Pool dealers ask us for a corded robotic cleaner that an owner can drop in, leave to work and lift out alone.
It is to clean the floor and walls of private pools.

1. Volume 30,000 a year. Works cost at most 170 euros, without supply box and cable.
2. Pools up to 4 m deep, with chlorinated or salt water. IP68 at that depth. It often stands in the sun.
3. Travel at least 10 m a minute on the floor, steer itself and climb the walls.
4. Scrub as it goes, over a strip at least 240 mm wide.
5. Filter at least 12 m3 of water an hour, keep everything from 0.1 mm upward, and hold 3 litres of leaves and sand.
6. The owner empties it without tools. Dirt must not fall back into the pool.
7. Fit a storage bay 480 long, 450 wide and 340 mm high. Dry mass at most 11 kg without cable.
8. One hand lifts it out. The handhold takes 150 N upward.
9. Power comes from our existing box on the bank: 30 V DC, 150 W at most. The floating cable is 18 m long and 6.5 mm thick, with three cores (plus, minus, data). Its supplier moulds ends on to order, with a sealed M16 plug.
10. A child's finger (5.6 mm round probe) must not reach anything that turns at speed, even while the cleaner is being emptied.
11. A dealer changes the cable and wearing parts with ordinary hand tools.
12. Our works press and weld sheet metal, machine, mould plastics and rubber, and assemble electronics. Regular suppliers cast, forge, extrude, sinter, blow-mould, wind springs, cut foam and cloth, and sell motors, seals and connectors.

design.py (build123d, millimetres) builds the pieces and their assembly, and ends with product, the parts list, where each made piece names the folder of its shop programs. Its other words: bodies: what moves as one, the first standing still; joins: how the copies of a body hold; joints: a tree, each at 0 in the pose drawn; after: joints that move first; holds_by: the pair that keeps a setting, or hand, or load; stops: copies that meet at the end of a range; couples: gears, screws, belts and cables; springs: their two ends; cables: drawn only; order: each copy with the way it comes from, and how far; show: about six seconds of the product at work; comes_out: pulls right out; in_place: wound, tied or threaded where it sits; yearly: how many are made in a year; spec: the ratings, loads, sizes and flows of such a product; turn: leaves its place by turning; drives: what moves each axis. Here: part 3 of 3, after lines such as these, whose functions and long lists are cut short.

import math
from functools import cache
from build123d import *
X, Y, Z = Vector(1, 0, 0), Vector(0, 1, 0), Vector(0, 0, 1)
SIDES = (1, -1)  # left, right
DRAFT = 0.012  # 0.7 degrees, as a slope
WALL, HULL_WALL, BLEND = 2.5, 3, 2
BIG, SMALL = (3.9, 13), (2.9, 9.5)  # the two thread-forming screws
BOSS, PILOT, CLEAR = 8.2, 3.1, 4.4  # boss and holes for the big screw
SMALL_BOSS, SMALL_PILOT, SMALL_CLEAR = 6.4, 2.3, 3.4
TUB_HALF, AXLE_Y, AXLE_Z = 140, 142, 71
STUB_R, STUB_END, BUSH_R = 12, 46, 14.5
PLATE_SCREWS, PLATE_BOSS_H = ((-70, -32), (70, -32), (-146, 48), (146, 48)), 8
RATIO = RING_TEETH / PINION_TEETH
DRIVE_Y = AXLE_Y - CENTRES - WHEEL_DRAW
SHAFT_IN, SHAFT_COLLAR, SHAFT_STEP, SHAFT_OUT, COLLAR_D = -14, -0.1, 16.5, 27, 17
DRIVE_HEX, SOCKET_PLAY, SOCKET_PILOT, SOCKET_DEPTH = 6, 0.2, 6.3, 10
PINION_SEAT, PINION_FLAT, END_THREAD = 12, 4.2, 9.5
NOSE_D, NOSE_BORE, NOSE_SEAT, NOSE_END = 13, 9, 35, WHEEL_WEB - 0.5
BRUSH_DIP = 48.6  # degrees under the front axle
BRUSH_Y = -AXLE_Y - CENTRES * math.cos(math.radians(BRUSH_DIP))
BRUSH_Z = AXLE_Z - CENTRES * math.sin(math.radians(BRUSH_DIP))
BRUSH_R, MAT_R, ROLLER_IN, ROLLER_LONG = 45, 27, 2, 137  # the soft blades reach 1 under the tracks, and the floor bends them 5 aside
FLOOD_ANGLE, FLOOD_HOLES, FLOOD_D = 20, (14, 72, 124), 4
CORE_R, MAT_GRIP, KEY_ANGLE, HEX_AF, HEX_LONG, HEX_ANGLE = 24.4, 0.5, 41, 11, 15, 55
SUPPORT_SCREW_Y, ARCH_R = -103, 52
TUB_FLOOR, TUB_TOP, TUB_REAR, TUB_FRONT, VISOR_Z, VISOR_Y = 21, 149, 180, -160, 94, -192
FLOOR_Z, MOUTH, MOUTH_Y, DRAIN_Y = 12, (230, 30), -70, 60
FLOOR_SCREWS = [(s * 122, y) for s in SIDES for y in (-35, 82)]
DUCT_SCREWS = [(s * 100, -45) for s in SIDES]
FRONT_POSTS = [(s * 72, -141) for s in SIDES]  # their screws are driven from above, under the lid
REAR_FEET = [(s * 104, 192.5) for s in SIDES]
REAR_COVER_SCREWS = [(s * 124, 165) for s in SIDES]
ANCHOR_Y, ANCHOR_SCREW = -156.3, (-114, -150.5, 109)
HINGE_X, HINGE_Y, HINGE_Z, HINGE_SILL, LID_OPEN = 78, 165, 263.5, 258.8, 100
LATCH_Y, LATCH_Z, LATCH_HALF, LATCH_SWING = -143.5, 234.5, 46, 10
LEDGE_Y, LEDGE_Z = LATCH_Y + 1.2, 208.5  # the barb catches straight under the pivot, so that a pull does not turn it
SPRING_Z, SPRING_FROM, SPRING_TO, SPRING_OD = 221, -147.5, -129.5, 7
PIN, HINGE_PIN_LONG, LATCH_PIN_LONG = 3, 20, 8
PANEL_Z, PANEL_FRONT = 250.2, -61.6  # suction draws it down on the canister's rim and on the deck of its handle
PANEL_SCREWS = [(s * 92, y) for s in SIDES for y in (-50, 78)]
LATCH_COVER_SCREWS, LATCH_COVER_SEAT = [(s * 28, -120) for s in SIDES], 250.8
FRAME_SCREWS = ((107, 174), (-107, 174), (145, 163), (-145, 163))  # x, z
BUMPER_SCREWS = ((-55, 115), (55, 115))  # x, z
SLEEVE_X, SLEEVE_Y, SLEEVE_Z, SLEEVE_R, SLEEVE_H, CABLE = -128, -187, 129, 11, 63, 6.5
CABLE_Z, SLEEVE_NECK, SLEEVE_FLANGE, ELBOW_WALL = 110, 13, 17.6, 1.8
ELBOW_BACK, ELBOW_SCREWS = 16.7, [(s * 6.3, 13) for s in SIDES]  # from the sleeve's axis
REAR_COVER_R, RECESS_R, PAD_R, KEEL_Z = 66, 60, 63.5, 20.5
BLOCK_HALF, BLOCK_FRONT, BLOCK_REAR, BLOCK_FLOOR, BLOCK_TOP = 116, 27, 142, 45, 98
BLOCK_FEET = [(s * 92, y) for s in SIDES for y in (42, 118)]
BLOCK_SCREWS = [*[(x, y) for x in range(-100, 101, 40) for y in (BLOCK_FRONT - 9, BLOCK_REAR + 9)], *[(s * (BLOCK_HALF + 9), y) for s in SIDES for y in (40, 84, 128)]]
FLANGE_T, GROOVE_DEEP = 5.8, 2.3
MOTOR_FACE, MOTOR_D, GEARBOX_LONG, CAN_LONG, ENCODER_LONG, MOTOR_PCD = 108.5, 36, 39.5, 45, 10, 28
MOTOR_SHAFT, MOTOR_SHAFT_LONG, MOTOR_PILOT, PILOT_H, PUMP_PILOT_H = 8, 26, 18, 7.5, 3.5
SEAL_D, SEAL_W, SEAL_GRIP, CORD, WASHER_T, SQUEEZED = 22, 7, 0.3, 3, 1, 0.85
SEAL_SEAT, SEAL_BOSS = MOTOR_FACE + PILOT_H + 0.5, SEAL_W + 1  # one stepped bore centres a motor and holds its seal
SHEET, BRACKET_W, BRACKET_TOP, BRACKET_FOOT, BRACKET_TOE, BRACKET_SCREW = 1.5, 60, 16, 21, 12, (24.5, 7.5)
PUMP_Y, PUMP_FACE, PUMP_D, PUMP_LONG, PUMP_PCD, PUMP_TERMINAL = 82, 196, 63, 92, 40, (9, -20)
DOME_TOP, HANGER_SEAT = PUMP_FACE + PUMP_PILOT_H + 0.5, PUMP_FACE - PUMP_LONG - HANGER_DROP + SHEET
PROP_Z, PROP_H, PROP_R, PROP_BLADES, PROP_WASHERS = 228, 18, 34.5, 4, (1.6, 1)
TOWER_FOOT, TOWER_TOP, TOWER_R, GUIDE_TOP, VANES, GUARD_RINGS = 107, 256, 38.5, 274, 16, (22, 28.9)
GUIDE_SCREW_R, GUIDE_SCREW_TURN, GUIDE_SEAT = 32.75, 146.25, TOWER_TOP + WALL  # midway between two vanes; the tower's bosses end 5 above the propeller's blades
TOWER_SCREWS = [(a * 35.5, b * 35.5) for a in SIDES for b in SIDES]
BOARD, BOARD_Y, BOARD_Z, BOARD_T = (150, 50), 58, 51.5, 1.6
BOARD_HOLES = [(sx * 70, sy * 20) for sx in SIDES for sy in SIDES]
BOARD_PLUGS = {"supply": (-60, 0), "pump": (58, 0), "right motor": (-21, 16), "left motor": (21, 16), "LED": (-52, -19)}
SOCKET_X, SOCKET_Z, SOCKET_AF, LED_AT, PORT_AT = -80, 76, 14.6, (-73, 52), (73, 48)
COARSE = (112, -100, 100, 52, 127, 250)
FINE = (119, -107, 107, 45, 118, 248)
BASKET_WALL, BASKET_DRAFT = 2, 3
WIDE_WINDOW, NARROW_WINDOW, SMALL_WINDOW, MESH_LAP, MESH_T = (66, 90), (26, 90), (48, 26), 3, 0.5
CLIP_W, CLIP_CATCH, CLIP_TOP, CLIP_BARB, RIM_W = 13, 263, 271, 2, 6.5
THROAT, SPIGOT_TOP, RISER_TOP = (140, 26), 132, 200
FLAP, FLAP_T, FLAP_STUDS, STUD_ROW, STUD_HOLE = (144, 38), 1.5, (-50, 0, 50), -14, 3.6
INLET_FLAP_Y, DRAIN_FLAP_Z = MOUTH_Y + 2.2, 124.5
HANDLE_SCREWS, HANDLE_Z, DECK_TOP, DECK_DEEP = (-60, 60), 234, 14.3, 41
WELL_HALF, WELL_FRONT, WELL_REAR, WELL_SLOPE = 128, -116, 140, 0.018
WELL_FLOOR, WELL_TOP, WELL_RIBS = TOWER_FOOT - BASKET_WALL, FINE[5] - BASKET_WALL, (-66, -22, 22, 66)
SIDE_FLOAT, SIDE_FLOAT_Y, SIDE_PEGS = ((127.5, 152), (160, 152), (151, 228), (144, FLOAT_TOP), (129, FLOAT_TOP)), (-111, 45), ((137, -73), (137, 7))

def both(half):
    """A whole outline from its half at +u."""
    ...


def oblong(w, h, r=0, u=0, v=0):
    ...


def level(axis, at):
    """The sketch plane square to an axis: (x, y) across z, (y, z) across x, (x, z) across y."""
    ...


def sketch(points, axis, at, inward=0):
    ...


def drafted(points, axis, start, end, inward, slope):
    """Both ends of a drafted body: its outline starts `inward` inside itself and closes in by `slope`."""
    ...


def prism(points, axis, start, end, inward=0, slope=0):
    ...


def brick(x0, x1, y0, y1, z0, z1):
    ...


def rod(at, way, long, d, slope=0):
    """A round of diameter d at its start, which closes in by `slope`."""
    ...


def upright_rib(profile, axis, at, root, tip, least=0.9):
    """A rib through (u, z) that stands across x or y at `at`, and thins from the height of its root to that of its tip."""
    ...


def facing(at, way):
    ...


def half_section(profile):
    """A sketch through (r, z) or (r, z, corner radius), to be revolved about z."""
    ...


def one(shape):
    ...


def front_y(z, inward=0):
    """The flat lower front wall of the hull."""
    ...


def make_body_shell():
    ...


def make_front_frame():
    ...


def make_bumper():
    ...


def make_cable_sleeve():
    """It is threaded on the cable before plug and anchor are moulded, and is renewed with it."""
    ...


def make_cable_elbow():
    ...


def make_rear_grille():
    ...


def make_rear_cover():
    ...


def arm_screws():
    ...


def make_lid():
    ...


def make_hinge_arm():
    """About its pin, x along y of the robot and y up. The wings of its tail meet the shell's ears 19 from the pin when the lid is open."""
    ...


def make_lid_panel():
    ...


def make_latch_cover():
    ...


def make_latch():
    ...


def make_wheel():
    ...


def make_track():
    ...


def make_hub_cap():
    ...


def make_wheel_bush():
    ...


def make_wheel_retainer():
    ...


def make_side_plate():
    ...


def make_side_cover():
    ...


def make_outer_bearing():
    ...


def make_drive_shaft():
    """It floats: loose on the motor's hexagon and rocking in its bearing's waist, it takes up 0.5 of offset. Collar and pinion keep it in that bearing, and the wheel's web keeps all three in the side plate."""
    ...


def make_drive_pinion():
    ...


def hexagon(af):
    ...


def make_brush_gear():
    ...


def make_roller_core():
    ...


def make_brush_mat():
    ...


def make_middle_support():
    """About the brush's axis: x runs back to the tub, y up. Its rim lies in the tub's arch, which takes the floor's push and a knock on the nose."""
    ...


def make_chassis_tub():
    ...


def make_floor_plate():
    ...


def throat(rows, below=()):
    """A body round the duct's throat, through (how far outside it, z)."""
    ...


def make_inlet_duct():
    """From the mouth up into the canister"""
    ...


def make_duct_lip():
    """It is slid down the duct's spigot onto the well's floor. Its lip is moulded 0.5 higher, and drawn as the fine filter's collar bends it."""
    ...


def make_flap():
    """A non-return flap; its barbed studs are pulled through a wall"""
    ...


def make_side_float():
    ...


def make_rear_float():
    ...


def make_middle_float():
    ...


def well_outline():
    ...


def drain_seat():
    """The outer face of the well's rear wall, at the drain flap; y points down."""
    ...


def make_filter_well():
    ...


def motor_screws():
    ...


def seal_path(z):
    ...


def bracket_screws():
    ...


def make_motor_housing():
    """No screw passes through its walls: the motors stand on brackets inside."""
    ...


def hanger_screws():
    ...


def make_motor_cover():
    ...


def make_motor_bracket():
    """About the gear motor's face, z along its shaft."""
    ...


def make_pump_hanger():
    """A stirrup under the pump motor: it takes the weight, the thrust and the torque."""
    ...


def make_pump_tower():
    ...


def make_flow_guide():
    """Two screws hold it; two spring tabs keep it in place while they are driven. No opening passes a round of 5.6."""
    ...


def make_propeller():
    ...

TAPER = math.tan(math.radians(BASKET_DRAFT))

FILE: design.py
def basket_skin(size, inward, past=0):
    half, front, rear, notch, floor, rim = size
    outline = oblong(2 * half, rear - front, 16 + half - COARSE[0], 0, (front + rear) / 2)
    hollow = [(-notch, PUMP_Y - notch, notch - 0.5), (notch, PUMP_Y - notch, notch - 0.5), (notch, 140), (-notch, 140)]
    box = prism(outline, "z", rim + past, floor + inward, inward - TAPER * past, TAPER)
    return one(box - prism(hollow, "z", rim + past + 1, floor - 1, -inward + TAPER * (past + 1), -TAPER))


def windows(size):
    """Each mesh window: its plane on the inner face, z pointing outward, and its size."""
    half, front, rear, notch, floor, rim = size
    z = floor + 54
    shrink = BASKET_WALL + TAPER * (rim - z)
    spots = [((s * (half - shrink), y, z), (s, 0, 0), WIDE_WINDOW) for s in SIDES for y in (-38, 38)]
    spots += [((s * 40, front + shrink, z), (0, -1, 0), WIDE_WINDOW) for s in SIDES] + [((s * 76, rear - shrink, z), (0, 1, 0), NARROW_WINDOW) for s in SIDES]
    planes = [(Plane(at, x_dir=Z.cross(Vector(out)), z_dir=Vector(out) - Z * TAPER), window) for at, out, window in spots]
    below = ((51, -12, WIDE_WINDOW), (78, 56, SMALL_WINDOW))  # the lamp shines up through a small one
    return planes + [(Plane((s * x, y, floor + BASKET_WALL), x_dir=Y, z_dir=-Z), window) for x, y, window in below for s in SIDES]


def mesh_panel(window):
    with BuildPart() as panel:
        with BuildSketch():
            RectangleRounded(window[0] + 2 * MESH_LAP, window[1] + 2 * MESH_LAP, 4)
        extrude(amount=MESH_T)
    return panel.part


@cache
def make_wide_mesh():
    return mesh_panel(WIDE_WINDOW)


@cache
def make_narrow_mesh():
    return mesh_panel(NARROW_WINDOW)


@cache
def make_small_mesh():
    return mesh_panel(SMALL_WINDOW)


def window_cuts(size):
    return [plane * cut for plane, (w, h) in windows(size) for cut in (prism(oblong(w, h, 3), "z", 0, 4, 0, -0.12), prism(oblong(w + 2 * MESH_LAP, h + 2 * MESH_LAP, 4), "z", -1, MESH_T))]


def riser(inward, past=0):
    return prism(oblong(THROAT[0] + 9, THROAT[1] + 9, 8, 0, MOUTH_Y), "z", COARSE[4] - past, RISER_TOP - inward, inward - 0.009 * past, 0.009)


def canister_clips():
    """Two press tabs on the rim: their barbs carry the fine filter, and a pinch of 10 N lets it go."""
    x, rim = COARSE[0] + RIM_W, COARSE[5]
    clip = ((x - 1.7, rim - 1), (x - 0.1, rim - 1), (x + 0.1, CLIP_CATCH - 6), (x + CLIP_BARB, CLIP_CATCH - 0.8), (x + CLIP_BARB, CLIP_CATCH), (x + 0.1, CLIP_CATCH), (x, CLIP_TOP, 0.5), (x - 1.3, CLIP_TOP, 0.5))
    sides = prism(oblong(260, CLIP_W), "z", rim - 2, CLIP_TOP + 1, 0, DRAFT)
    return [one(prism([(s * p[0], *p[1:]) for p in clip], "y", -CLIP_W, CLIP_W) & sides) for s in SIDES]


def centring_ribs():
    """One at each corner keeps the canister amid the fine filter."""
    half, front, rear, notch, floor, rim = COARSE
    gap = FINE[0] - half - BASKET_WALL - 0.2
    rib = upright_rib([(15, rim - 1), (16 + gap, rim - 1), (16 + gap - TAPER * 12, rim - 14), (14, rim - 32), (13.2, rim - 32)], "y", 0, rim - 1, rim - 32)
    return [Pos(a * (half - 16), b * (rear - 16)) * Rot(0, 0, math.degrees(math.atan2(b, a))) * rib for a in SIDES for b in SIDES]


def clip_eyes(reach):
    return [prism(oblong(CLIP_W + 0.8, 8, 0.3, 0, CLIP_CATCH - 3.9), "x", s * (COARSE[0] + RIM_W), s * reach) for s in SIDES]


def filter_mouth(outward, past=0):
    """The flared collar in the fine filter's floor: it finds the duct from 5 aside, and the canister stands on it."""
    floor = FINE[4]
    return throat([(5.8 + outward + 0.58 * past, floor - past), (2.3 + outward, floor + 6), (2.25 + outward, COARSE[4] - 0.1 + past)])


def front_wall():
    """The inner face of the canister's front wall, at the handle."""
    return Plane((0, COARSE[1] + BASKET_WALL + TAPER * (COARSE[5] - HANDLE_Z), HANDLE_Z), x_dir=X, z_dir=(0, -1, -TAPER))


@cache
def make_canister():
    with BuildPart() as basket:
        half, front, rear, notch, floor, rim = COARSE
        add(basket_skin(COARSE, 0))
        add(basket_skin(COARSE, -RIM_W) & brick(-130, 130, -130, 130, rim - 2, rim))  # rim
        add(centring_ribs())
        add(basket_skin(COARSE, BASKET_WALL, 1), mode=Mode.SUBTRACT)
        add(riser(0))  # inlet
        add(canister_clips())
        add([rod((x, INLET_FLAP_Y + STUD_ROW, RISER_TOP + 1), -Z, 4, STUD_HOLE) for x in FLAP_STUDS], mode=Mode.SUBTRACT)
        add([riser(BASKET_WALL, 1), prism(oblong(THROAT[0] - 2, 22, 4, 0, MOUTH_Y + 3), "z", RISER_TOP - 3, RISER_TOP + 1)], mode=Mode.SUBTRACT)
        add(window_cuts(COARSE) + [front_wall() * rod((x, 0, -1), Z, 4, SMALL_CLEAR) for x in HANDLE_SCREWS], mode=Mode.SUBTRACT)
    return basket.part


@cache
def make_fine_filter():
    """The second stage, which the canister nests in"""
    with BuildPart() as basket:
        add(basket_skin(FINE, 0))
        extrude(sketch(well_outline(), "z", WELL_TOP), BASKET_WALL, Z)  # flange that shuts the well
        add(rod((0, PUMP_Y, WELL_TOP - 1), Z, 4, 2 * TOWER_R + 6.2), mode=Mode.SUBTRACT)
        add(basket_skin(FINE, BASKET_WALL, 1), mode=Mode.SUBTRACT)
        add(window_cuts(FINE), mode=Mode.SUBTRACT)
        add(filter_mouth(BASKET_WALL))
        add(filter_mouth(0, 1), mode=Mode.SUBTRACT)
        add([prism(oblong(2.4, CLIP_W + 9, 0.5, s * (COARSE[0] + RIM_W + 1.5), 0), "z", FINE[5] - 1, CLIP_CATCH + 3.5, 0, 0.009) for s in SIDES])  # loops for the canister's clips
        add(clip_eyes(WELL_HALF), mode=Mode.SUBTRACT)
    return basket.part


HANDLE_OUTLINE = oblong(172, 31, 4, 0, 8.5)


@cache
def make_canister_handle():
    """A box that opens to the front, in a deck that shuts the canister ahead of the lid's panel: z points out through the canister's front wall."""
    with BuildPart() as handle:
        loft(drafted(HANDLE_OUTLINE, "z", 0, -33, 0, 0.02), ruled=True)
        half = COARSE[0] - BASKET_WALL - 0.4
        deck = prism([(DECK_TOP, 0), (DECK_TOP - 0.35, -DECK_DEEP), (DECK_TOP - 2, -DECK_DEEP), (DECK_TOP - 2.4, 0)], "x", -half - 1, half + 1)
        add(deck & prism(both([(half, 0, 14), (half - 0.35, -DECK_DEEP)]), "y", 0, 20))
        loft(drafted(HANDLE_OUTLINE, "z", 1, -30.5, WALL, 0.02), ruled=True, mode=Mode.SUBTRACT)
        add([rod((x, 0, 0), -Z, 31, SMALL_BOSS - 0.4, -0.009) for x in HANDLE_SCREWS] + [prism(oblong(1.6, 10, 0, x, -0.5), "z", -4, -31, 0, -0.009) for x in (-28, 0, 28)])
        add([prism(oblong(1.6, 3.4, 0, x, -3.7), "z", -0.5, -31, 0, -0.009) for x in HANDLE_SCREWS])  # they tie the bosses to the grip
        add([rod((x, 0, 0), -Z, 24, SMALL_PILOT + 0.1, 0.009) for x in HANDLE_SCREWS], mode=Mode.SUBTRACT)
    return handle.part


@cache
def make_board():
    with BuildPart() as board:
        with BuildSketch():
            RectangleRounded(*BOARD, 3)
            with Locations(*BOARD_HOLES):
                Circle(1.6, mode=Mode.SUBTRACT)
        extrude(amount=BOARD_T)
    return board.part


@cache
def make_latch_spring():
    with BuildPart() as spring:
        with BuildSketch():
            Circle(SPRING_OD / 2)
            Circle(SPRING_OD / 2 - 0.6, mode=Mode.SUBTRACT)
        extrude(amount=SPRING_TO - SPRING_FROM)
    return spring.part


# ---------------------------------------------------------------- bought parts

def pan_screw(d, long, head, high, point):
    with BuildPart() as screw:
        revolve(half_section([(0, -long), (d * (0.1 if point > 1 else 0.38), -long), (d / 2, point - long), (d / 2, 0), (head / 2, 0), (head / 2, high, high * 0.55), (0, high)]), Axis.Z)
        with BuildSketch(level("z", high)):
            Rectangle(head * 0.55, head * 0.12)
            Rectangle(head * 0.12, head * 0.55)
        extrude(amount=-high * 0.6, mode=Mode.SUBTRACT)
    return screw.part


@cache
def make_screw():
    return pan_screw(*BIG, 7.4, 3.2, 3.1)


@cache
def make_small_screw():
    return pan_screw(*SMALL, 5.5, 2.4, 2.3)


@cache
def make_motor_screw():
    return pan_screw(3, 6, 5.6, 2.4, 0.36)


@cache
def make_m4_screw(long=10):
    return pan_screw(4, long, 8, 3.1, 0.5)


@cache
def make_lock_nut():
    with BuildPart() as nut:
        add([prism(hexagon(8), "z", 0, 4.7), rod((0, 0, 4.7), Z, 1.5, 7.5, 0.35)])
        Hole(2.5)
    return nut.part


def grooved_pin(long):
    with BuildPart() as pin:
        add(rod((0, 0, 0), Z, long, PIN))
        chamfer(pin.edges().filter_by(GeomType.CIRCLE), 0.3)
    return pin.part


@cache
def make_hinge_pin():
    return grooved_pin(HINGE_PIN_LONG)


@cache
def make_latch_pin():
    return grooved_pin(LATCH_PIN_LONG)


@cache
def make_gear_motor():
    with BuildPart() as motor:
        r, can = MOTOR_D / 2, -GEARBOX_LONG - CAN_LONG
        revolve(half_section([(4.1, PILOT_H), (MOTOR_PILOT / 2 - 0.4, PILOT_H), (MOTOR_PILOT / 2, PILOT_H - 0.4), (MOTOR_PILOT / 2, 0),
                              (r - 0.4, 0), (r, -0.4), (r, -GEARBOX_LONG), (r - 0.4, -GEARBOX_LONG - 0.4), (r - 0.1, -GEARBOX_LONG - 1), (r - 0.1, can, 1), (16, can), (16, can - ENCODER_LONG), (0, can - ENCODER_LONG), (0, -7), (4.1, -7)]), Axis.Z)
        add(brick(-7.5, 7.5, 14, 20, can - 8, can - 3))  # six-way socket on the encoder
        with Locations(*[(u, v, 0) for u, v in motor_screws()]):
            Hole(1.5, 7)
    return motor.part


@cache
def make_gear_motor_shaft():
    with BuildPart() as shaft:
        r = MOTOR_SHAFT / 2
        revolve(half_section([(0, -7), (r, -7), (r, MOTOR_SHAFT_LONG - 11), (r - 0.5, MOTOR_SHAFT_LONG - 9.5), (r - 0.5, MOTOR_SHAFT_LONG - 0.8), (r - 1.3, MOTOR_SHAFT_LONG), (0, MOTOR_SHAFT_LONG)]), Axis.Z)
        add(rod(Z * (MOTOR_SHAFT_LONG - 10), Z, 10, MOTOR_SHAFT + 2) - prism(hexagon(DRIVE_HEX), "z", 0, MOTOR_SHAFT_LONG), mode=Mode.SUBTRACT)
    return shaft.part


@cache
def make_pump_motor():
    """Can with its magnets, end shields and two ball bearings."""
    with BuildPart() as motor:
        r, end = PUMP_D / 2, -PUMP_LONG
        revolve(half_section([(4.1, PUMP_PILOT_H), (MOTOR_PILOT / 2 - 0.4, PUMP_PILOT_H), (MOTOR_PILOT / 2, PUMP_PILOT_H - 0.4), (MOTOR_PILOT / 2, 0), (r - 1, 0), (r, -1), (r, end + 1), (r - 1, end), (0, end), (0, end + 3), (4.1, end + 3), (4.1, end + 20), (22, end + 20), (22, -14), (4.1, -14)]), Axis.Z)
        add([prism(oblong(0.8, 6, 0, s * PUMP_TERMINAL[0], PUMP_TERMINAL[1]), "z", end - 7, end) for s in SIDES])  # terminals
        add([rod((s * PUMP_PCD / 2, 0, end), Z, 10, 4) for s in SIDES], mode=Mode.SUBTRACT)
    return motor.part


@cache
def make_pump_rotor():
    with BuildPart() as rotor:
        seat, r, end = PROP_Z - PUMP_FACE, MOTOR_SHAFT / 2, -PUMP_LONG
        step = seat - PROP_WASHERS[0]
        revolve(half_section([(0, end + 3.2), (r, end + 3.2), (r, end + 21), (21.5, end + 21), (21.5, -15), (r, -15), (r, step - 0.6), (r - 0.15, step), (3, step),
                              (3, seat + PROP_H - 0.3), (2.5, seat + PROP_H - 0.3), (2.5, seat + PROP_H + 9), (0, seat + PROP_H + 9)]), Axis.Z)
        add([brick(s * 2.5, s * 5, -5, 5, seat + 0.5, seat + PROP_H) for s in SIDES], mode=Mode.SUBTRACT)
    return rotor.part


@cache
def make_lip_seal():
    with BuildPart() as seal:
        r, big = MOTOR_SHAFT / 2, (SEAL_D + SEAL_GRIP) / 2  # sold oversize for its bore
        revolve(half_section([(big - 0.3, 0), (big, 0.7), (big, SEAL_W - 0.7), (big - 0.3, SEAL_W), (big - 1.8, SEAL_W), (big - 1.8, 2), (r + 2, 2), (r + 2, 6.6), (r + 1.5, 6.6), (r, 5), (r + 1.3, 2), (r, 0.7), (r, 0.3), (r + 1.5, 0)]), Axis.Z)
    return seal.part


def flat_washer(bore, outside, thick=WASHER_T):
    with BuildPart() as washer:
        with BuildSketch():
            Circle(outside / 2)
            Circle(bore / 2, mode=Mode.SUBTRACT)
        extrude(amount=thick)
    return washer.part


@cache
def make_thrust_washer():
    return flat_washer(6.4, 12, PROP_WASHERS[0])


@cache
def make_nut_washer():
    return flat_washer(5.3, 10, PROP_WASHERS[1])


@cache
def make_lamp_washer():
    return flat_washer(8, 11)


@cache
def make_socket_washer():
    return flat_washer(16, 22)


@cache
def make_o_ring():
    with BuildPart() as ring:
        path = seal_path(0)
        with BuildSketch(Plane(path @ 0, z_dir=path % 0)):
            Circle(CORD / 2)
        sweep(path=path)
    return ring.part


@cache
def make_socket():
    with BuildPart() as socket:
        revolve(half_section([(0, -14), (8, -14), (8, 0), (11, 0), (11, 2.5), (8, 2.5), (8, 12), (6, 12), (6, 3), (0, 3)]), Axis.Z)
        add([brick(s * SOCKET_AF / 2, s * 9, -9, 9, -14, -SQUEEZED + 0.2) for s in SIDES], mode=Mode.SUBTRACT)  # flats against turning
    return socket.part


def panel_nut(thread, af, thick):
    with BuildPart() as nut:
        extrude(sketch(hexagon(af), "z", 0), thick, Z)
        Hole(thread / 2)
    return nut.part


@cache
def make_socket_nut():
    return panel_nut(16, 19, 4)


@cache
def make_lamp_nut():
    return panel_nut(8, 11, 2.5)

@cache
def make_plug():
    with BuildPart() as plug:
        revolve(half_section([(0, 3), (5.9, 3), (5.9, 12), (8, 12), (8, 4), (10.5, 4), (10.5, 17), (8.5, 18), (8.5, 32), (5.5, 40), (0, 40)]), Axis.Z)
    return plug.part


@cache
def make_cable_anchor():
    """About the cable, which runs along y. Its collar bears on the tub's front wall; the screw only keeps it there."""
    with BuildPart() as anchor:
        x, y, z = Vector(ANCHOR_SCREW) - Vector(SLEEVE_X, ANCHOR_Y, CABLE_Z)
        extrude(sketch(oblong(15, 16, 2), "y", 0), 6, Y)
        add([rod((0, 0, 0), Y, 14, CABLE + 3.5), brick(4, x + 5.5, 0.5, y + 5, z, z + 3.4)])
        add([rod((0, -1, 0), Y, 16, CABLE), rod((x, y, z - 1), Z, 5, CLEAR + 0.4)], mode=Mode.SUBTRACT)
    return anchor.part


@cache
def make_led():
    with BuildPart() as led:
        revolve(half_section([(0, -11), (4, -11), (4, 0), (5.5, 0), (5.5, 1.5), (3.5, 1.5), (3.5, 3.6, 2), (0, 3.6)]), Axis.Z)
    return led.part


@cache
def make_test_plug():
    with BuildPart() as plug:
        revolve(half_section([(0, -8), (2.7, -8), (3.55, -6.5), (3.55, 0), (5, 0), (5, 2), (0, 2)]), Axis.Z)
    return plug.part


@cache
def make_desiccant():
    with BuildPart() as sachet:
        extrude(sketch(oblong(54, 20, 4), "z", 0), 8, Z)
    return sachet.part


# ---------------------------------------------------------------- places

def beside(s, y=0, z=AXLE_Z, out=0, spin=0):
    """A place on the left (1) or right (-1), `out` beyond the tub's side, its z pointing outward."""
    return Plane((s * (TUB_HALF + out), y, z), x_dir=Y * s, z_dir=X * s).location * Rot(0, 0, spin)


def brush_spin(s):
    """Puts the brush gear's teeth between those of the wheel; within their backlash the brush comes to rest between two rows of blades."""
    return 5 * round(((1 - RATIO) * (90 + s * (90 + BRUSH_DIP)) + (60 if s > 0 else -30)) / 5)


def meshes(size, window):
    return [plane.location for plane, kind in windows(size) if kind == window]


WHEELS = [(s, y) for s in SIDES for y in (AXLE_Y, -AXLE_Y)]  # left rear, left front, right rear, right front
COVER_TOP = BLOCK_TOP + HULL_WALL
MOTOR_FACES = [beside(s, DRIVE_Y, out=MOTOR_FACE - TUB_HALF) for s in SIDES]
HANGER = Pos(0, PUMP_Y, PUMP_FACE - PUMP_LONG)
LAMP = Pos(*LED_AT, COVER_TOP + SQUEEZED)
SOCKET_Y = BLOCK_FRONT - 0.3 - SQUEEZED
SOCKET = Plane((SOCKET_X, SOCKET_Y, SOCKET_Z), x_dir=X, z_dir=-Y).location
SCREWS = {  # the big thread-forming screws, by what they hold
    "side plates": [beside(s, u, AXLE_Z + v, PLATE_BOSS_H + WALL) for s in SIDES for u, v in PLATE_SCREWS],
    "brackets": [Pos(x, y, z + SHEET) for x, y, z in bracket_screws()],
    "hanger": [facing((x, y, z - SHEET), -Z) for x, y, z in hanger_screws()],
    "duct": [facing((x, y, TUB_FLOOR), -Z) for x, y in DUCT_SCREWS],
    "motor cover": [Pos(x, y, COVER_TOP) for x, y in BLOCK_SCREWS],
    "block": [facing((x, y, TUB_FLOOR), -Z) for x, y in BLOCK_FEET],
    "anchor": [Pos(ANCHOR_SCREW) * Pos(0, 0, 3.4)],
    "tower": [Pos(x, PUMP_Y + y, TOWER_FOOT + 2.2) for x, y in TOWER_SCREWS],
    "frame": [facing((x, front_y(z + 2, HULL_WALL), z), Y) for x, z in FRAME_SCREWS],
    "bumper": [facing((x, front_y(z + 2, HULL_WALL), z), Y) for x, z in BUMPER_SCREWS],
    "shell front": [Pos(x, y, TUB_TOP + HULL_WALL) for x, y in FRONT_POSTS],
    "shell rear": [facing((x, y, TUB_TOP - HULL_WALL), -Z) for x, y in REAR_FEET],
    "floor plate": [facing((x, y, TUB_FLOOR - WALL), -Z) for x, y in FLOOR_SCREWS],
    "rear cover": [facing((x, y, KEEL_Z - 0.03), -Z) for x, y in REAR_COVER_SCREWS],
    "support": [facing((0, SUPPORT_SCREW_Y, TUB_FLOOR - 3), -Z)],
    "wheels": [beside(s, y, out=STUB_END + WALL) for s, y in WHEELS]}
SMALL_SCREWS = {
    "board": [Pos(x, BOARD_Y + y, BOARD_Z + BOARD_T) for x, y in BOARD_HOLES],
    "brush": [beside(s, BRUSH_Y, BRUSH_Z, 2 - HEX_LONG) for s in SIDES],
    "elbow": [facing((SLEEVE_X + x, SLEEVE_Y + y, VISOR_Z), -Z) for x, y in ELBOW_SCREWS],
    "hinge arms": [facing((x, y, z - WALL), -Z) for x, y, z in arm_screws()],
    "lid panel": [facing((x, y, PANEL_Z), -Z) for x, y in PANEL_SCREWS],
    "latch cover": [facing((x, y, LATCH_COVER_SEAT - 2), -Z) for x, y in LATCH_COVER_SCREWS],
    "handle": [front_wall().location * Pos(x, 0, BASKET_WALL) for x in HANDLE_SCREWS],
    "flow guide": [Pos(0, PUMP_Y, GUIDE_SEAT) * Rot(0, 0, GUIDE_SCREW_TURN + turn) * Pos(GUIDE_SCREW_R) for turn in (0, 180)]}

if __name__ == "__main__":
    assembly = Compound(children=[
        Pos() * make_chassis_tub(),  # Chassis tub-1
        *[beside(s) * make_side_plate() for s in SIDES],  # Side plate
        *[beside(s) * make_side_cover() for s in SIDES],  # Side cover
        Pos() * make_floor_plate(),  # Floor plate-1
        Pos() * make_inlet_duct(),  # Inlet duct-1
        Pos() * make_duct_lip(),  # Duct lip-1
        Pos() * make_filter_well(),  # Filter well-1
        drain_seat().location * make_flap(),  # Drain flap-1
        *[place * make_side_float() for place in (Pos(), Pos(0, sum(SIDE_FLOAT_Y)) * Rot(0, 0, 180))],  # Side float
        Pos() * make_rear_float(),  # Rear float-1
        Pos() * make_middle_float(),  # Middle float-1
        Pos() * make_body_shell(),  # Body shell-1
        Pos() * make_front_frame(),  # Front frame-1
        Pos() * make_bumper(),  # Bumper-1
        Pos(SLEEVE_X, SLEEVE_Y, SLEEVE_Z) * make_cable_elbow(),  # Cable elbow-1
        Pos(SLEEVE_X, SLEEVE_Y, SLEEVE_Z) * make_cable_sleeve(),  # Cable sleeve-1
        Pos() * make_rear_grille(),  # Rear grille-1
        Pos() * make_rear_cover(),  # Rear cover-1
        Pos() * make_lid(),  # Lid-1
        Pos() * make_lid_panel(),  # Lid panel-1
        *[level("x", s * HINGE_X).location * Pos(HINGE_Y, HINGE_Z) * make_hinge_arm() for s in SIDES],  # Hinge arm
        Pos() * make_latch_cover(),  # Latch cover-1
        Pos() * make_latch(),  # Latch-1
        facing((0, SPRING_FROM, SPRING_Z), Y) * make_latch_spring(),  # Latch spring-1
        *[facing((s * (HINGE_X - HINGE_PIN_LONG / 2), HINGE_Y, HINGE_Z), X * s) * make_hinge_pin() for s in SIDES],  # Hinge pin
        *[facing((s * (LATCH_HALF + 3.4 - LATCH_PIN_LONG), LATCH_Y, LATCH_Z), X * s) * make_latch_pin() for s in SIDES],  # Latch pin
        *[beside(s) * make_track() for s in SIDES],  # Track
        *[beside(s, y) * make_wheel() for s, y in WHEELS],  # Wheel
        *[beside(s, y) * make_hub_cap() for s, y in WHEELS],  # Hub cap
        *[beside(s, y) * make_wheel_bush() for s, y in WHEELS],  # Wheel bush
        *[beside(s, y) * make_wheel_retainer() for s, y in WHEELS],  # Wheel retainer
        *[beside(s, y, z) * make_outer_bearing() for y, z in ((DRIVE_Y, AXLE_Z), (BRUSH_Y, BRUSH_Z)) for s in SIDES],  # Outer bearing
        *[beside(s, DRIVE_Y, spin=90) * make_drive_shaft() for s in SIDES],  # Drive shaft
        *[beside(s, DRIVE_Y, spin=90) * make_drive_pinion() for s in SIDES],  # Drive pinion
        *[beside(s, DRIVE_Y, out=NOSE_SEAT) * make_m4_screw(16) for s in SIDES],  # Pinion screw, thread lock
        *[beside(s, BRUSH_Y, BRUSH_Z, spin=brush_spin(s)) * make_brush_gear() for s in SIDES],  # Brush gear
        *[beside(s, BRUSH_Y, BRUSH_Z, ROLLER_IN - TUB_HALF, brush_spin(s) + HEX_ANGLE) * make_roller_core() for s in SIDES],  # Roller core
        *[beside(s, BRUSH_Y, BRUSH_Z, ROLLER_IN - TUB_HALF, brush_spin(s) + HEX_ANGLE - FLOOD_ANGLE) * make_brush_mat() for s in SIDES],  # Brush mat
        beside(1, BRUSH_Y, BRUSH_Z, -TUB_HALF) * make_middle_support(),  # Middle support-1
        Pos() * make_motor_housing(),  # Motor housing-1
        Pos() * make_motor_cover(),  # Motor cover-1
        Pos(0, 0, BLOCK_TOP - GROOVE_DEEP + CORD / 2) * make_o_ring(),  # Housing O-ring-1
        *[beside(s, DRIVE_Y, out=MOTOR_FACE - TUB_HALF, spin=90 * s) * make_gear_motor() for s in SIDES],  # Gear motor
        *[beside(s, DRIVE_Y, out=MOTOR_FACE - TUB_HALF, spin=90) * make_gear_motor_shaft() for s in SIDES],  # Gear motor shaft
        *[place * make_motor_bracket() for place in MOTOR_FACES],  # Motor bracket
        *[place * Pos(u, v, SHEET) * make_motor_screw() for place in MOTOR_FACES for u, v in motor_screws()],  # Motor screw, nylon patch
        *[beside(s, DRIVE_Y, out=SEAL_SEAT - TUB_HALF) * make_lip_seal() for s in SIDES],  # Shaft seal
        Pos(0, PUMP_Y, DOME_TOP) * make_lip_seal(),  # Shaft seal-3
        Pos(0, PUMP_Y, PUMP_FACE) * make_pump_motor(),  # Pump motor-1
        Pos(0, PUMP_Y, PUMP_FACE) * make_pump_rotor(),  # Pump rotor-1
        HANGER * make_pump_hanger(),  # Pump hanger-1
        *[HANGER * facing((s * PUMP_PCD / 2, 0, -SHEET), -Z) * make_m4_screw() for s in SIDES],  # Pump screw, nylon patch
        Pos(0, PUMP_Y, PROP_Z - PROP_WASHERS[0]) * make_thrust_washer(),  # Propeller seat washer-1
        Pos(0, PUMP_Y) * make_propeller(),  # Propeller-1
        Pos(0, PUMP_Y, PROP_Z + PROP_H) * make_nut_washer(),  # Propeller nut washer-1
        Pos(0, PUMP_Y, PROP_Z + PROP_H + PROP_WASHERS[1]) * make_lock_nut(),  # Propeller nut-1
        Pos(0, PUMP_Y) * make_pump_tower(),  # Pump tower-1
        Pos(0, PUMP_Y) * make_flow_guide(),  # Flow guide-1
        Pos(0, BOARD_Y, BOARD_Z) * make_board(),  # Control board-1
        LAMP * make_led(),  # Canister LED-1
        Pos(*LED_AT, COVER_TOP) * make_lamp_washer(),  # LED sealing washer-1
        Pos(*LED_AT, BLOCK_TOP - 2.5) * make_lamp_nut(),  # LED nut-1
        Pos(*PORT_AT, COVER_TOP + 1.5) * make_test_plug(),  # Test plug-1
        Pos(0, 128, BLOCK_FLOOR + HULL_WALL) * make_desiccant(),  # Desiccant-1
        SOCKET * make_socket(),  # Cable socket-1
        SOCKET * Pos(0, 0, -SQUEEZED) * make_socket_washer(),  # Socket sealing washer-1
        SOCKET * Pos(0, 0, -7.33 - SQUEEZED) * make_socket_nut(),  # Socket nut-1
        SOCKET * make_plug(),  # Cable plug-1
        Pos(SLEEVE_X, ANCHOR_Y, CABLE_Z) * make_cable_anchor(),  # Cable anchor-1
        Pos() * make_canister(),  # Canister-1
        Pos() * make_fine_filter(),  # Fine filter-1
        front_wall().location * make_canister_handle(),  # Canister handle-1
        Pos(0, INLET_FLAP_Y, RISER_TOP) * make_flap(),  # Inlet flap-1
        *[place * make_wide_mesh() for place in meshes(COARSE, WIDE_WINDOW)],  # Coarse mesh
        *[place * make_narrow_mesh() for place in meshes(COARSE, NARROW_WINDOW)],  # Coarse rear mesh
        *[place * make_small_mesh() for place in meshes(COARSE, SMALL_WINDOW)],  # Coarse floor mesh
        *[place * make_wide_mesh() for place in meshes(FINE, WIDE_WINDOW)],  # Fine mesh
        *[place * make_narrow_mesh() for place in meshes(FINE, NARROW_WINDOW)],  # Fine rear mesh
        *[place * make_small_mesh() for place in meshes(FINE, SMALL_WINDOW)],  # Fine floor mesh
        *[place * make_screw() for places in SCREWS.values() for place in places],  # Screw
        *[place * make_small_screw() for places in SMALL_SCREWS.values() for place in places],  # Small screw
    ])


def copies(name, *numbers):
    return [f"{name}-{n}" for n in numbers]


def every(name, count):
    return copies(name, *range(1, count + 1))


def screws(what):
    name, table = ("Screw", SCREWS) if what in SCREWS else ("Small screw", SMALL_SCREWS)
    before = sum(len(table[key]) for key in list(table)[:list(table).index(what)])
    return copies(name, *range(before + 1, before + len(table[what]) + 1))


def made(folder, material, finish, **more):
    return {"folder": folder, "material": material, "finish": finish, **more}


def put(names, way=(0, 0, 1), travel=40):
    return {"put": [names] if isinstance(names, str) else names, "from": list(way), "travel": travel}


def put_along(name, *moves):
    return {"put": [name], "path": [list(move) for move in moves]}


def on_both_sides(names, travel=40, way=1):
    half = len(names) // 2
    return [put(names[:half], X * way, travel), put(names[half:], X * -way, travel)]


def stage_meshes(stage):
    return {WIDE_WINDOW: every(f"{stage} mesh", 8), NARROW_WINDOW: every(f"{stage} rear mesh", 2), SMALL_WINDOW: every(f"{stage} floor mesh", 2)}


def all_meshes(stage):
    return [name for names in stage_meshes(stage).values() for name in names]


def mesh_steps(stage, size):
    names = {kind: iter(names) for kind, names in stage_meshes(stage).items()}
    return [put_along(next(names[kind]), plane.z_dir * -1.5, Z * 140) for plane, kind in windows(size)]


def thread(male, d, pitch, start, end):
    return {"male": male, "d": d, "pitch": pitch, "from": list(start), "to": list(end)}


NAVY, BLACK, GLOSS, GREY, WHITE = "#1d2238 plastic", "#262626 plastic", "#141414 plastic", "#6f6f70 plastic", "#e6e4e0 plastic"
GEAR_MOTOR = "planetary gear motor 36 mm, 24 V, 110 rpm, 0.75 N m, 0.6 A, Hall encoder, suppressed, two ball bearings, long stainless shaft with a hexagon"
PUMP_MOTOR = "brushed DC motor 63 mm, 24 V, 80 W, 2800 rpm, 0.28 N m, suppressed, ground stainless shaft"
CONNECTOR = "sealed circular connector M16, 3 poles, keyed, 10 A, IP68"
HANDS = (("left", 1, 1), ("right", -1, 2))  # name, side, number of its copies
CAN_END = MOTOR_FACE - GEARBOX_LONG - CAN_LONG - 5.5


def into(plug, along=0, across=0):
    """The end of a lead, in its plug on the board."""
    x, y = BOARD_PLUGS[plug]
    return ["chassis", [x + across, BOARD_Y + y + along, BOARD_Z + 10], [0, 0, -1]]


product = {
    "name": "Robotic pool cleaner, corded and tracked, for use under water",
    "yearly": 30000,
    "pieces": {
        "Chassis tub": made("chassis_tub", "PP-GF30", BLACK),
        "Side plate": made("side_plate", "PP-GF30", BLACK),
        "Side cover": made("side_cover", "ASA", "#454546 plastic"),
        "Floor plate": made("floor_plate", "ASA", BLACK),
        "Inlet duct": made("inlet_duct", "PP", BLACK),
        "Filter well": made("filter_well", "ABS", BLACK),
        "Drain flap": made("flap", "rubber EPDM", "black rubber"),
        "Inlet flap": made("flap", "rubber EPDM", "black rubber"),
        "Duct lip": made("duct_lip", "rubber EPDM", "black rubber"),
        "Side float": made("side_float", "foam", "black foam"),  # rigid closed-cell foam that bears 4 m of water, 150 g a litre
        "Rear float": made("rear_float", "foam", "black foam"),
        "Middle float": made("middle_float", "foam", "black foam"),
        "Body shell": made("body_shell", "ASA", NAVY),
        "Front frame": made("front_frame", "ASA", "#d6d3d1 plastic"),
        "Bumper": made("bumper", "ASA", "#2a3048 plastic"),
        "Cable elbow": made("cable_elbow", "ASA", BLACK),
        "Cable sleeve": made("cable_sleeve", "TPE", "black rubber"),
        "Rear grille": made("rear_grille", "ASA", GLOSS),
        "Rear cover": made("rear_cover", "ASA", BLACK),
        "Lid": made("lid", "PC", "#2b2b2e smoked plastic"),
        "Lid panel": made("lid_panel", "PC", "clear"),
        "Hinge arm": made("hinge_arm", "acetal (POM)", BLACK),
        "Latch cover": made("latch_cover", "ASA", "#a5a4a5 plastic"),
        "Latch": made("latch", "ASA", "#38383a plastic"),
        "Latch spring": made("latch_spring", "stainless steel 304", "stainless steel"),  # pool water calls for 316, which the coiler lacks
        "Track": made("track", "TPU", "#343434 rubber"),
        "Wheel": made("wheel", "ASA", GLOSS),
        "Hub cap": made("hub_cap", "ASA", GREY),
        "Wheel bush": made("wheel_bush", "acetal (POM)", WHITE),
        "Wheel retainer": made("wheel_retainer", "acetal (POM)", BLACK),
        "Outer bearing": made("outer_bearing", "acetal (POM)", BLACK),
        "Drive shaft": made("drive_shaft", "stainless steel 316", "stainless steel", threads=[thread(False, 4, 0.7, Z * SHAFT_OUT, Z * (SHAFT_OUT - END_THREAD))]),
        "Drive pinion": made("drive_pinion", "acetal (POM)", WHITE),
        "Brush gear": made("brush_gear", "PBT-GF30", WHITE),
        "Roller core": made("roller_core", "ABS", BLACK),
        "Brush mat": made("brush_mat", "TPE", "#dcd8d6 rubber", set=True),  # 60 Shore A
        "Middle support": made("middle_support", "acetal (POM)", BLACK),
        "Motor housing": made("motor_housing", "PC-ABS", BLACK),
        "Motor cover": made("motor_cover", "PC-ABS", BLACK),
        "Motor bracket": made("motor_bracket", "galvanised steel DX51D", "zinc steel"),
        "Pump hanger": made("pump_hanger", "galvanised steel DX51D", "zinc steel"),
        "Propeller": made("propeller", "PP-GF30", BLACK),
        "Pump tower": made("pump_tower", "ABS", BLACK),
        "Flow guide": made("flow_guide", "ASA", BLACK),
        "Control board": made("control_board", "FR4", "green"),
        "Canister": made("canister", "PP", BLACK),
        "Fine filter": made("fine_filter", "PP", "#404040 plastic"),
        "Canister handle": made("canister_handle", "PP", BLACK),
        "Coarse mesh": made("wide_mesh", "fabric", "#d8d8d8 fabric"),  # woven polyester, 150 micron; both weaves let water through, and are drawn as sheets
        "Coarse rear mesh": made("narrow_mesh", "fabric", "#d8d8d8 fabric"),
        "Coarse floor mesh": made("small_mesh", "fabric", "#d8d8d8 fabric"),
        "Fine mesh": made("wide_mesh", "fabric", "white fabric"),  # woven polyester, 60 micron
        "Fine rear mesh": made("narrow_mesh", "fabric", "white fabric"),
        "Fine floor mesh": made("small_mesh", "fabric", "white fabric"),
        "Gear motor": {"bought": GEAR_MOTOR, "material": "steel", "finish": "grey zinc steel", "grams": 365, "threads": [thread(False, 3, 0.5, (u, v, 0), (u, v, -7)) for u, v in motor_screws()]},
        "Gear motor shaft": {"bought": GEAR_MOTOR, "material": "stainless steel 316", "finish": "stainless steel", "grams": 12},
        "Pump motor": {"bought": PUMP_MOTOR, "material": "steel", "finish": "grey zinc steel", "grams": 720, "threads": [thread(False, 4, 0.7, (s * PUMP_PCD / 2, 0, -PUMP_LONG), (s * PUMP_PCD / 2, 0, 10 - PUMP_LONG)) for s in SIDES]},
        "Pump rotor": {"bought": PUMP_MOTOR, "material": "stainless steel 316", "finish": "stainless steel", "grams": 480,
                       "threads": [thread(True, 5, 0.8, Z * (PROP_Z + PROP_H - PUMP_FACE - 0.3), Z * (PROP_Z + PROP_H - PUMP_FACE + 9))]},
        "Shaft seal": {"bought": "rotary shaft seal 8 x 22 x 7, double lip, NBR, stainless spring", "material": "rubber NBR", "finish": "black rubber", "grams": 5},
        "Housing O-ring": {"bought": "O-ring 215 x 3, NBR", "material": "rubber NBR", "finish": "black rubber", "grams": 6},
        "Socket sealing washer": {"bought": "flat sealing washer 16 x 22 x 1, EPDM", "material": "rubber EPDM", "finish": "black rubber", "grams": 0.2},
        "Canister LED": {"bought": "sealed LED panel lamp M8, white, 20 mA, IP68, with leads", "material": "PC", "finish": "clear", "grams": 2, "threads": [thread(True, 8, 0.75, Z * -11, Z * -1)]},
        "LED sealing washer": {"bought": "flat sealing washer 8 x 11 x 1, EPDM", "material": "rubber EPDM", "finish": "black rubber", "grams": 0.1},
        "LED nut": {"bought": "nylon panel nut M8 x 0.75", "material": "PA6", "finish": BLACK, "grams": 0.2, "threads": [thread(False, 8, 0.75, Z * 0, Z * 2.5)]},
        "Test plug": {"bought": "rubber sealing plug 6 mm", "material": "rubber EPDM", "finish": "black rubber", "grams": 0.5},
        "Desiccant": {"bought": "silica gel sachet 5 g, self-adhesive", "material": "card", "finish": "white", "grams": 6},
        "Cable socket": {"bought": CONNECTOR + ", panel socket, power inlet for 30 V DC", "material": "PA6", "finish": BLACK, "grams": 9, "threads": [thread(True, 16, 1, Z * -14, Z * -1), thread(True, 16, 1, Z * 3, Z * 12)]},
        "Socket nut": {"bought": "nylon panel nut M16 x 1", "material": "PA6", "finish": BLACK, "grams": 1, "threads": [thread(False, 16, 1, Z * 0, Z * 4)]},
        "Cable plug": {"bought": CONNECTOR + ", power plug moulded on the floating supply cable", "material": "PA6", "finish": BLACK, "grams": 16, "threads": [thread(False, 16, 1, Z * 4, Z * 12)]},
        "Cable anchor": {"bought": "strain relief collar with a screw eye, moulded on the floating supply cable", "material": "PA6", "finish": BLACK, "grams": 2.2},
        "Hinge pin": {"bought": "grooved pin ISO 8743 3 x 20, half-length centre grooves", "material": "stainless steel 316", "finish": "stainless steel", "grams": 1.1},
        "Latch pin": {"bought": "grooved pin ISO 8745 3 x 8, half-length taper grooves", "material": "stainless steel 316", "finish": "stainless steel", "grams": 0.4},
        "Screw": {"bought": "TAPPING 3.9x13", "material": "stainless steel 316", "finish": "stainless steel"},
        "Small screw": {"bought": "TAPPING 2.9x9.5", "material": "stainless steel 316", "finish": "stainless steel"},
        "Motor screw, nylon patch": {"bought": "ISO7045 M3x6", "material": "stainless steel 316", "finish": "stainless steel"},
        "Pump screw, nylon patch": {"bought": "ISO7045 M4x10", "material": "stainless steel 316", "finish": "stainless steel"},
        "Pinion screw, thread lock": {"bought": "ISO7045 M4x16", "material": "stainless steel 316", "finish": "stainless steel"},
        "Propeller seat washer": {"bought": "ISO7089 M6", "material": "stainless steel 316", "finish": "stainless steel"},
        "Propeller nut washer": {"bought": "ISO7089 M5", "material": "stainless steel 316", "finish": "stainless steel"},
        "Propeller nut": {"bought": "ISO7040 M5", "material": "stainless steel 316", "finish": "stainless steel"}},
    "bodies": {
        "chassis": ["Chassis tub-1"],
        **{f"{hand} rear wheel": [f"Wheel-{2 * n - 1}", f"Hub cap-{2 * n - 1}"] for hand, s, n in HANDS},
        **{f"{hand} front wheel": [f"Wheel-{2 * n}", f"Hub cap-{2 * n}"] for hand, s, n in HANDS},
        **{f"{hand} pinion": [f"{name}-{n}" for name in ("Gear motor shaft", "Drive shaft", "Drive pinion", "Pinion screw, thread lock")] for hand, s, n in HANDS},
        **{f"{hand} brush": [*[f"{name}-{n}" for name in ("Brush gear", "Roller core", "Brush mat")], screws("brush")[n - 1]] for hand, s, n in HANDS},
        "propeller": ["Pump rotor-1", "Propeller seat washer-1", "Propeller-1", "Propeller nut washer-1", "Propeller nut-1"],
        "lid": ["Lid-1", "Lid panel-1", "Latch cover-1", "Latch spring-1", *every("Hinge arm", 2), *every("Hinge pin", 2), *screws("hinge arms"), *screws("lid panel"), *screws("latch cover")],
        "latch": ["Latch-1", *every("Latch pin", 2)],
        "canister": ["Canister-1", "Fine filter-1", "Canister handle-1", "Inlet flap-1", *screws("handle"), *all_meshes("Coarse"), *all_meshes("Fine")]},
    "joins": [
        *[[f"Hub cap-{n}", f"Wheel-{n}", "snap"] for n in range(1, 5)],
        *[[f"Outer bearing-{n}", f"Side plate-{2 - n % 2}", "press"] for n in range(1, 5)],
        *[join for n in (1, 2) for join in ([f"Brush mat-{n}", f"Roller core-{n}", "press"], [f"Side cover-{n}", f"Side plate-{n}", "snap"], [f"Shaft seal-{n}", "Motor housing-1", "press"],
                                            [f"Side float-{n}", "Filter well-1", "press"], [f"Hinge pin-{n}", f"Hinge arm-{n}", "press"], [f"Latch pin-{n}", "Latch-1", "press"])],
        ["Shaft seal-3", "Motor cover-1", "press"], ["Test plug-1", "Motor cover-1", "press"], ["Desiccant-1", "Motor housing-1", "glue"],
        ["Flow guide-1", "Pump tower-1", "snap"], ["Rear grille-1", "Body shell-1", "snap"], ["Cable sleeve-1", "Cable elbow-1", "snap"], ["Fine filter-1", "Canister-1", "snap"],
        ["Rear float-1", "Filter well-1", "press"], ["Middle float-1", "Filter well-1", "press"], ["Duct lip-1", "Inlet duct-1", "press"], ["Drain flap-1", "Filter well-1", "snap"], ["Inlet flap-1", "Canister-1", "snap"],
        *[[mesh, "Canister-1", "overmould"] for mesh in all_meshes("Coarse")],
        *[[mesh, "Fine filter-1", "overmould"] for mesh in all_meshes("Fine")]],
    "joints": [
        *[{"name": f"{hand} {part}", "type": "hinge", "on": "chassis", "moves": f"{hand} {part}", "at": [s * x, y, z], "axis": [1, 0, 0]} for hand, s, n in HANDS
          for part, x, y, z in (("rear wheel", TUB_HALF + 30, AXLE_Y, AXLE_Z), ("front wheel", TUB_HALF + 30, -AXLE_Y, AXLE_Z), ("pinion", TUB_HALF + 8, DRIVE_Y, AXLE_Z), ("brush", TUB_HALF + 8, BRUSH_Y, BRUSH_Z))],
        {"name": "propeller", "type": "hinge", "on": "chassis", "moves": "propeller", "at": [0, PUMP_Y, PUMP_FACE], "axis": [0, 0, 1]},
        {"name": "lid", "type": "hinge", "on": "chassis", "moves": "lid", "at": [0, HINGE_Y, HINGE_Z], "axis": [-1, 0, 0], "range": [0, LID_OPEN], "after": {"latch": LATCH_SWING}, "holds_by": "hand"},  # past upright its weight keeps it open
        {"name": "latch", "type": "hinge", "on": "lid", "moves": "latch", "at": [0, LATCH_Y, LATCH_Z], "axis": [1, 0, 0], "range": [0, LATCH_SWING]},
        {"name": "canister", "type": "slide", "on": "chassis", "moves": "canister", "at": [0, MOUTH_Y, COARSE[4]], "axis": [0, 0, 1], "range": [0, 200], "comes_out": True, "holds_by": "hand", "after": {"latch": LATCH_SWING, "lid": LID_OPEN}}],
    "stops": [{"joint": "lid", "at": LID_OPEN, "between": ["Hinge arm-1", "Body shell-1"]}, {"joint": "latch", "at": LATCH_SWING, "between": ["Latch-1", "Lid-1"]},
              {"joint": "canister", "at": 0, "between": ["Fine filter-1", "Filter well-1"]}],
    "couples": [couple for hand, s, n in HANDS for couple in (
        {"follows": f"{hand} pinion", "drive": f"{hand} rear wheel", "ratio": RATIO, "between": [f"Drive pinion-{n}", f"Wheel-{2 * n - 1}"]},
        {"follows": f"{hand} front wheel", "drive": f"{hand} rear wheel", "between": [f"Wheel-{2 * n}", f"Wheel-{2 * n - 1}"], "belt": f"Track-{n}"},
        {"follows": f"{hand} brush", "drive": f"{hand} front wheel", "ratio": RATIO, "between": [f"Brush gear-{n}", f"Wheel-{2 * n}"]})],
    "springs": [{"copy": "Latch spring-1", "from": ["lid", [0, SPRING_TO, SPRING_Z]], "to": ["latch", [0, SPRING_FROM, SPRING_Z]]}],
    "drives": [*[{"joint": f"{hand} rear wheel", "by": [f"Gear motor-{n}", f"Gear motor shaft-{n}"], "rated": 2.7, "peak": 5.4, "speed": 165} for hand, s, n in HANDS],
               {"joint": "propeller", "by": ["Pump motor-1", "Pump rotor-1"], "rated": 0.28, "peak": 0.4, "speed": 16800}],
    # Water, about 16 m3 an hour at 6 kPa: mouth, duct, inlet flap, coarse and fine mesh, well, tower, propeller, flow guide. The drain flap opens when the robot is lifted out.
    # It displaces 9.1 l with every hollow but the motor block flooded, and so weighs about 0.15 kg under water. On walls the controller halves the speed of both tracks. The floats keep it upright; the jet and the suction under the floor plate press it on floor and wall.
    # Supply: 30 V, 5 A, from the control box on the bank, which trips on overload and whose stop key cuts it. Three cores (plus, minus, data) reach J1 by the sealed plug.
    # 30 V rail, behind fuse F1 and clamp D1, 4.2 A at full load (24 V by pulses of 80 %): the pump (4 A, cut at 5.7 A in each pulse by comparator U9) on switch Q1 at J2;
    #   each gear motor (0.6 A, limited to 1.3 A) on its bridge, U3 at J3 and U4 at J4. The controller reads all three shunts, and slows the pump while their sum would ask over 5 A.
    # 5 V rail, 0.1 A, from converter U1: gate driver U7, comparator U9, and the canister's LED on Q3 at J5.
    # 3.3 V rail, 0.05 A, from regulator U6: controller U2, gyroscope and accelerometer U5, the Hall encoders at J3 and J4. No brakes, no fan.
    "cables": [
        {"d": CABLE, "finish": "grey rubber", "through": [["chassis", list(at), list(way)] for at, way in (
            ((SLEEVE_X, SLEEVE_Y, SLEEVE_Z + SLEEVE_H), -Z), ((SLEEVE_X, SLEEVE_Y, SLEEVE_Z + 1), -Z), ((SLEEVE_X, SLEEVE_Y + 20, CABLE_Z), Y), ((SLEEVE_X, ANCHOR_Y + 40, CABLE_Z), Y),
            ((-131, -90, 104), (0, 1, -0.45)), ((-112, -54, 86), (1, 1, -0.4)), ((SOCKET_X, SOCKET_Y - 40, SOCKET_Z), Y))]},
        {"d": 4, "finish": "black rubber", "through": [["chassis", [SOCKET_X, SOCKET_Y + 14, SOCKET_Z], [0, 1, 0]], ["chassis", [-70, 56, 74], [1, 0.4, -0.4]], into("supply")]},
        *[{"d": 3.5, "finish": "black rubber", "through": [["chassis", [s * CAN_END, DRIVE_Y - 20, AXLE_Z], [0, -1, 0]], into(f"{hand} motor")]} for hand, s, n in HANDS],
        *[{"d": 2.4, "finish": colour, "through": [["chassis", [s * PUMP_TERMINAL[0], PUMP_Y + PUMP_TERMINAL[1], PUMP_FACE - PUMP_LONG - 7], [0, 0, -1]], into("pump", 2 * s)]} for s, colour in ((1, "red plastic"), (-1, "black plastic"))],
        *[{"d": 1.2, "finish": colour, "through": [["chassis", [LED_AT[0] + 1.27 * s, LED_AT[1], COVER_TOP + SQUEEZED - 11], [0, -0.3, -1]], into("LED", across=s)]} for s, colour in ((-1, "red plastic"), (1, "black plastic"))]],
    "order": [
        put("Chassis tub-1"), *on_both_sides(every("Side plate", 2)), *on_both_sides(screws("side plates")), put("Inlet duct-1", Z, 150), put(screws("duct"), -Z), put("Cable elbow-1"), put(screws("elbow"), -Z),

        {"group": "pump", "steps": [put(["Pump motor-1", "Pump rotor-1"]), put("Pump hanger-1", -Z), put(every("Pump screw, nylon patch", 2), -Z)]},
        {"group": "cover", "steps": [
            put("Motor cover-1"), put("Shaft seal-3"), put("LED sealing washer-1"), put("Canister LED-1"), put("LED nut-1", -Z), put("Test plug-1"), put("@pump", -Z, 180), put(screws("hanger"), -Z)]},
        *[{"group": f"{hand} motor", "steps": [put([f"Gear motor-{n}", f"Gear motor shaft-{n}"]), put(f"Motor bracket-{n}", X * s), put(copies("Motor screw, nylon patch", *range(4 * n - 3, 4 * n + 1)), X * s)]} for hand, s, n in HANDS],
        {"group": "block", "steps": [
            put("Motor housing-1"), *on_both_sides(every("Shaft seal", 2)), put("Socket sealing washer-1", -Y), put("Cable socket-1", -Y), put_along("Socket nut-1", Y * 13, Z * 40), put("Desiccant-1", Z, 70),
            *[put_along(f"@{hand} motor", X * (-s * 22.5), Z * 60) for hand, s, n in HANDS], put(screws("brackets"), Z, 70), put_along("Control board-1", Z * 10, Y * 2, X * 20, Z * 50), put(screws("board"), Z, 70),
            put("Housing O-ring-1"), put("@cover"), put(screws("motor cover"))]},
        put("@block", Z, 150), put(screws("block"), -Z), *on_both_sides(every("Drive shaft", 2), 80), put(copies("Outer bearing", 1, 3), X), put(copies("Outer bearing", 2, 4), -X),
        *on_both_sides(every("Drive pinion", 2)), *on_both_sides(every("Pinion screw, thread lock", 2)),
        # The finished cable is laid in from above with its plug, anchor and sleeve: nothing is threaded
        put_along("Cable plug-1", Y * -14, Z * 100), put("Cable anchor-1", Z, 60), put(screws("anchor"), Z, 60), put_along("Cable sleeve-1", Y * 15, Z * 30),
        {"group": "well", "steps": [put("Filter well-1"), put("Drain flap-1", drain_seat().z_dir), put([*every("Side float", 2), "Rear float-1", "Middle float-1"], -Z)]},
        put("@well", Z, 160), put("Duct lip-1", Z, 150), put("Propeller seat washer-1"), put("Propeller-1"), put("Propeller nut washer-1"), put("Propeller nut-1"), put("Pump tower-1", Z, 160), put(screws("tower"), Z, 150), put("Flow guide-1"), put(screws("flow guide")),
        {"group": "hull", "steps": [put("Body shell-1"), put("Front frame-1", -Y, 90), put(screws("frame"), Y), put("Bumper-1", -Y, 50), put(screws("bumper"), Y), put("Rear grille-1", Y)]},
        put("@hull", Z, 200), put(screws("shell front"), Z, 130), put(screws("shell rear"), -Z, 150),
        # The mesh panels are laid in the mould, and their frames moulded over them
        {"group": "fine stage", "steps": [*mesh_steps("Fine", FINE), put("Fine filter-1")]},
        {"group": "canister", "steps": [*mesh_steps("Coarse", COARSE), put("Canister-1"), put("Inlet flap-1"), put("Canister handle-1"), put(screws("handle"), front_wall().z_dir), put("@fine stage", -Z, 160)]},
        put("@canister", Z, 180),
        {"group": "lid", "steps": [
            put("Lid-1"), put("Latch-1", -Y), *[put_along(f"Latch pin-{n}", X * (-s * 10), Z * -40) for hand, s, n in HANDS], put("Latch spring-1", -Z),
            put("Latch cover-1"), put(screws("latch cover"), -Z), put("Lid panel-1", -Z), put(screws("lid panel"), -Z), put(every("Hinge arm", 2), -Z), put(screws("hinge arms"), -Z)]},
        {**put_along("@lid", (0, 2.55, 0.45), Z * 8, (0, -1.5, 10), Z * 52), "turn": {"at": [0, LEDGE_Y, LEDGE_Z], "axis": [1, 0, 0], "angle": 3.4}}, *on_both_sides(every("Hinge pin", 2), 70),
        put("Floor plate-1", -Z), put(screws("floor plate"), -Z), put("Rear cover-1", -Z, 130), put(screws("rear cover"), -Z),
        {"group": "brush", "steps": [put("Middle support-1"), *on_both_sides(every("Roller core", 2))]},
        put("@brush", -Z, 100), put(screws("support"), -Z), *on_both_sides(every("Brush gear", 2), 70), *on_both_sides(screws("brush"), 70),
        *[{"put": [f"Brush mat-{n}"], "in_place": "wound"} for n in (1, 2)],  # each mat is opened, wrapped round its core and buttoned
        *on_both_sides(every("Wheel bush", 4), 50), *on_both_sides(every("Wheel", 4), 50), *on_both_sides(every("Wheel retainer", 4)), *on_both_sides(screws("wheels")),
        *[{"put": [f"Track-{n}"], "in_place": "wound"} for n in (1, 2)],  # each is stretched over its wheels from the side
        *on_both_sides(every("Side cover", 2)), *on_both_sides(every("Hub cap", 4))],
    "show": [
        {"move": {"left rear wheel": 360, "right rear wheel": 360, "propeller": 1800}, "seconds": 2.2, "steady": True},
        {"move": {"left rear wheel": 540, "right rear wheel": 180, "propeller": 2880}, "seconds": 1.1, "steady": True},
        {"move": {"latch": LATCH_SWING}, "seconds": 0.3}, {"move": {"lid": LID_OPEN}, "seconds": 1}, {"move": {"canister": 150}, "seconds": 0.8},
        {"move": {"canister": 0}, "seconds": 0.6}, {"move": {"lid": 0}, "seconds": 0.7}, {"move": {"latch": 0}, "seconds": 0.2}],
    "spec": {"size": [400, 430, 300], "grams": 9250, "volts": 30, "watts": 150, "ip": 68, "depth_m": 4, "use": "wet, outdoor",
             "loads": [{"on": "Front frame-1", "newtons": 150, "way": [0, 0, 1], "at": [0, -200, 166]}]},
}
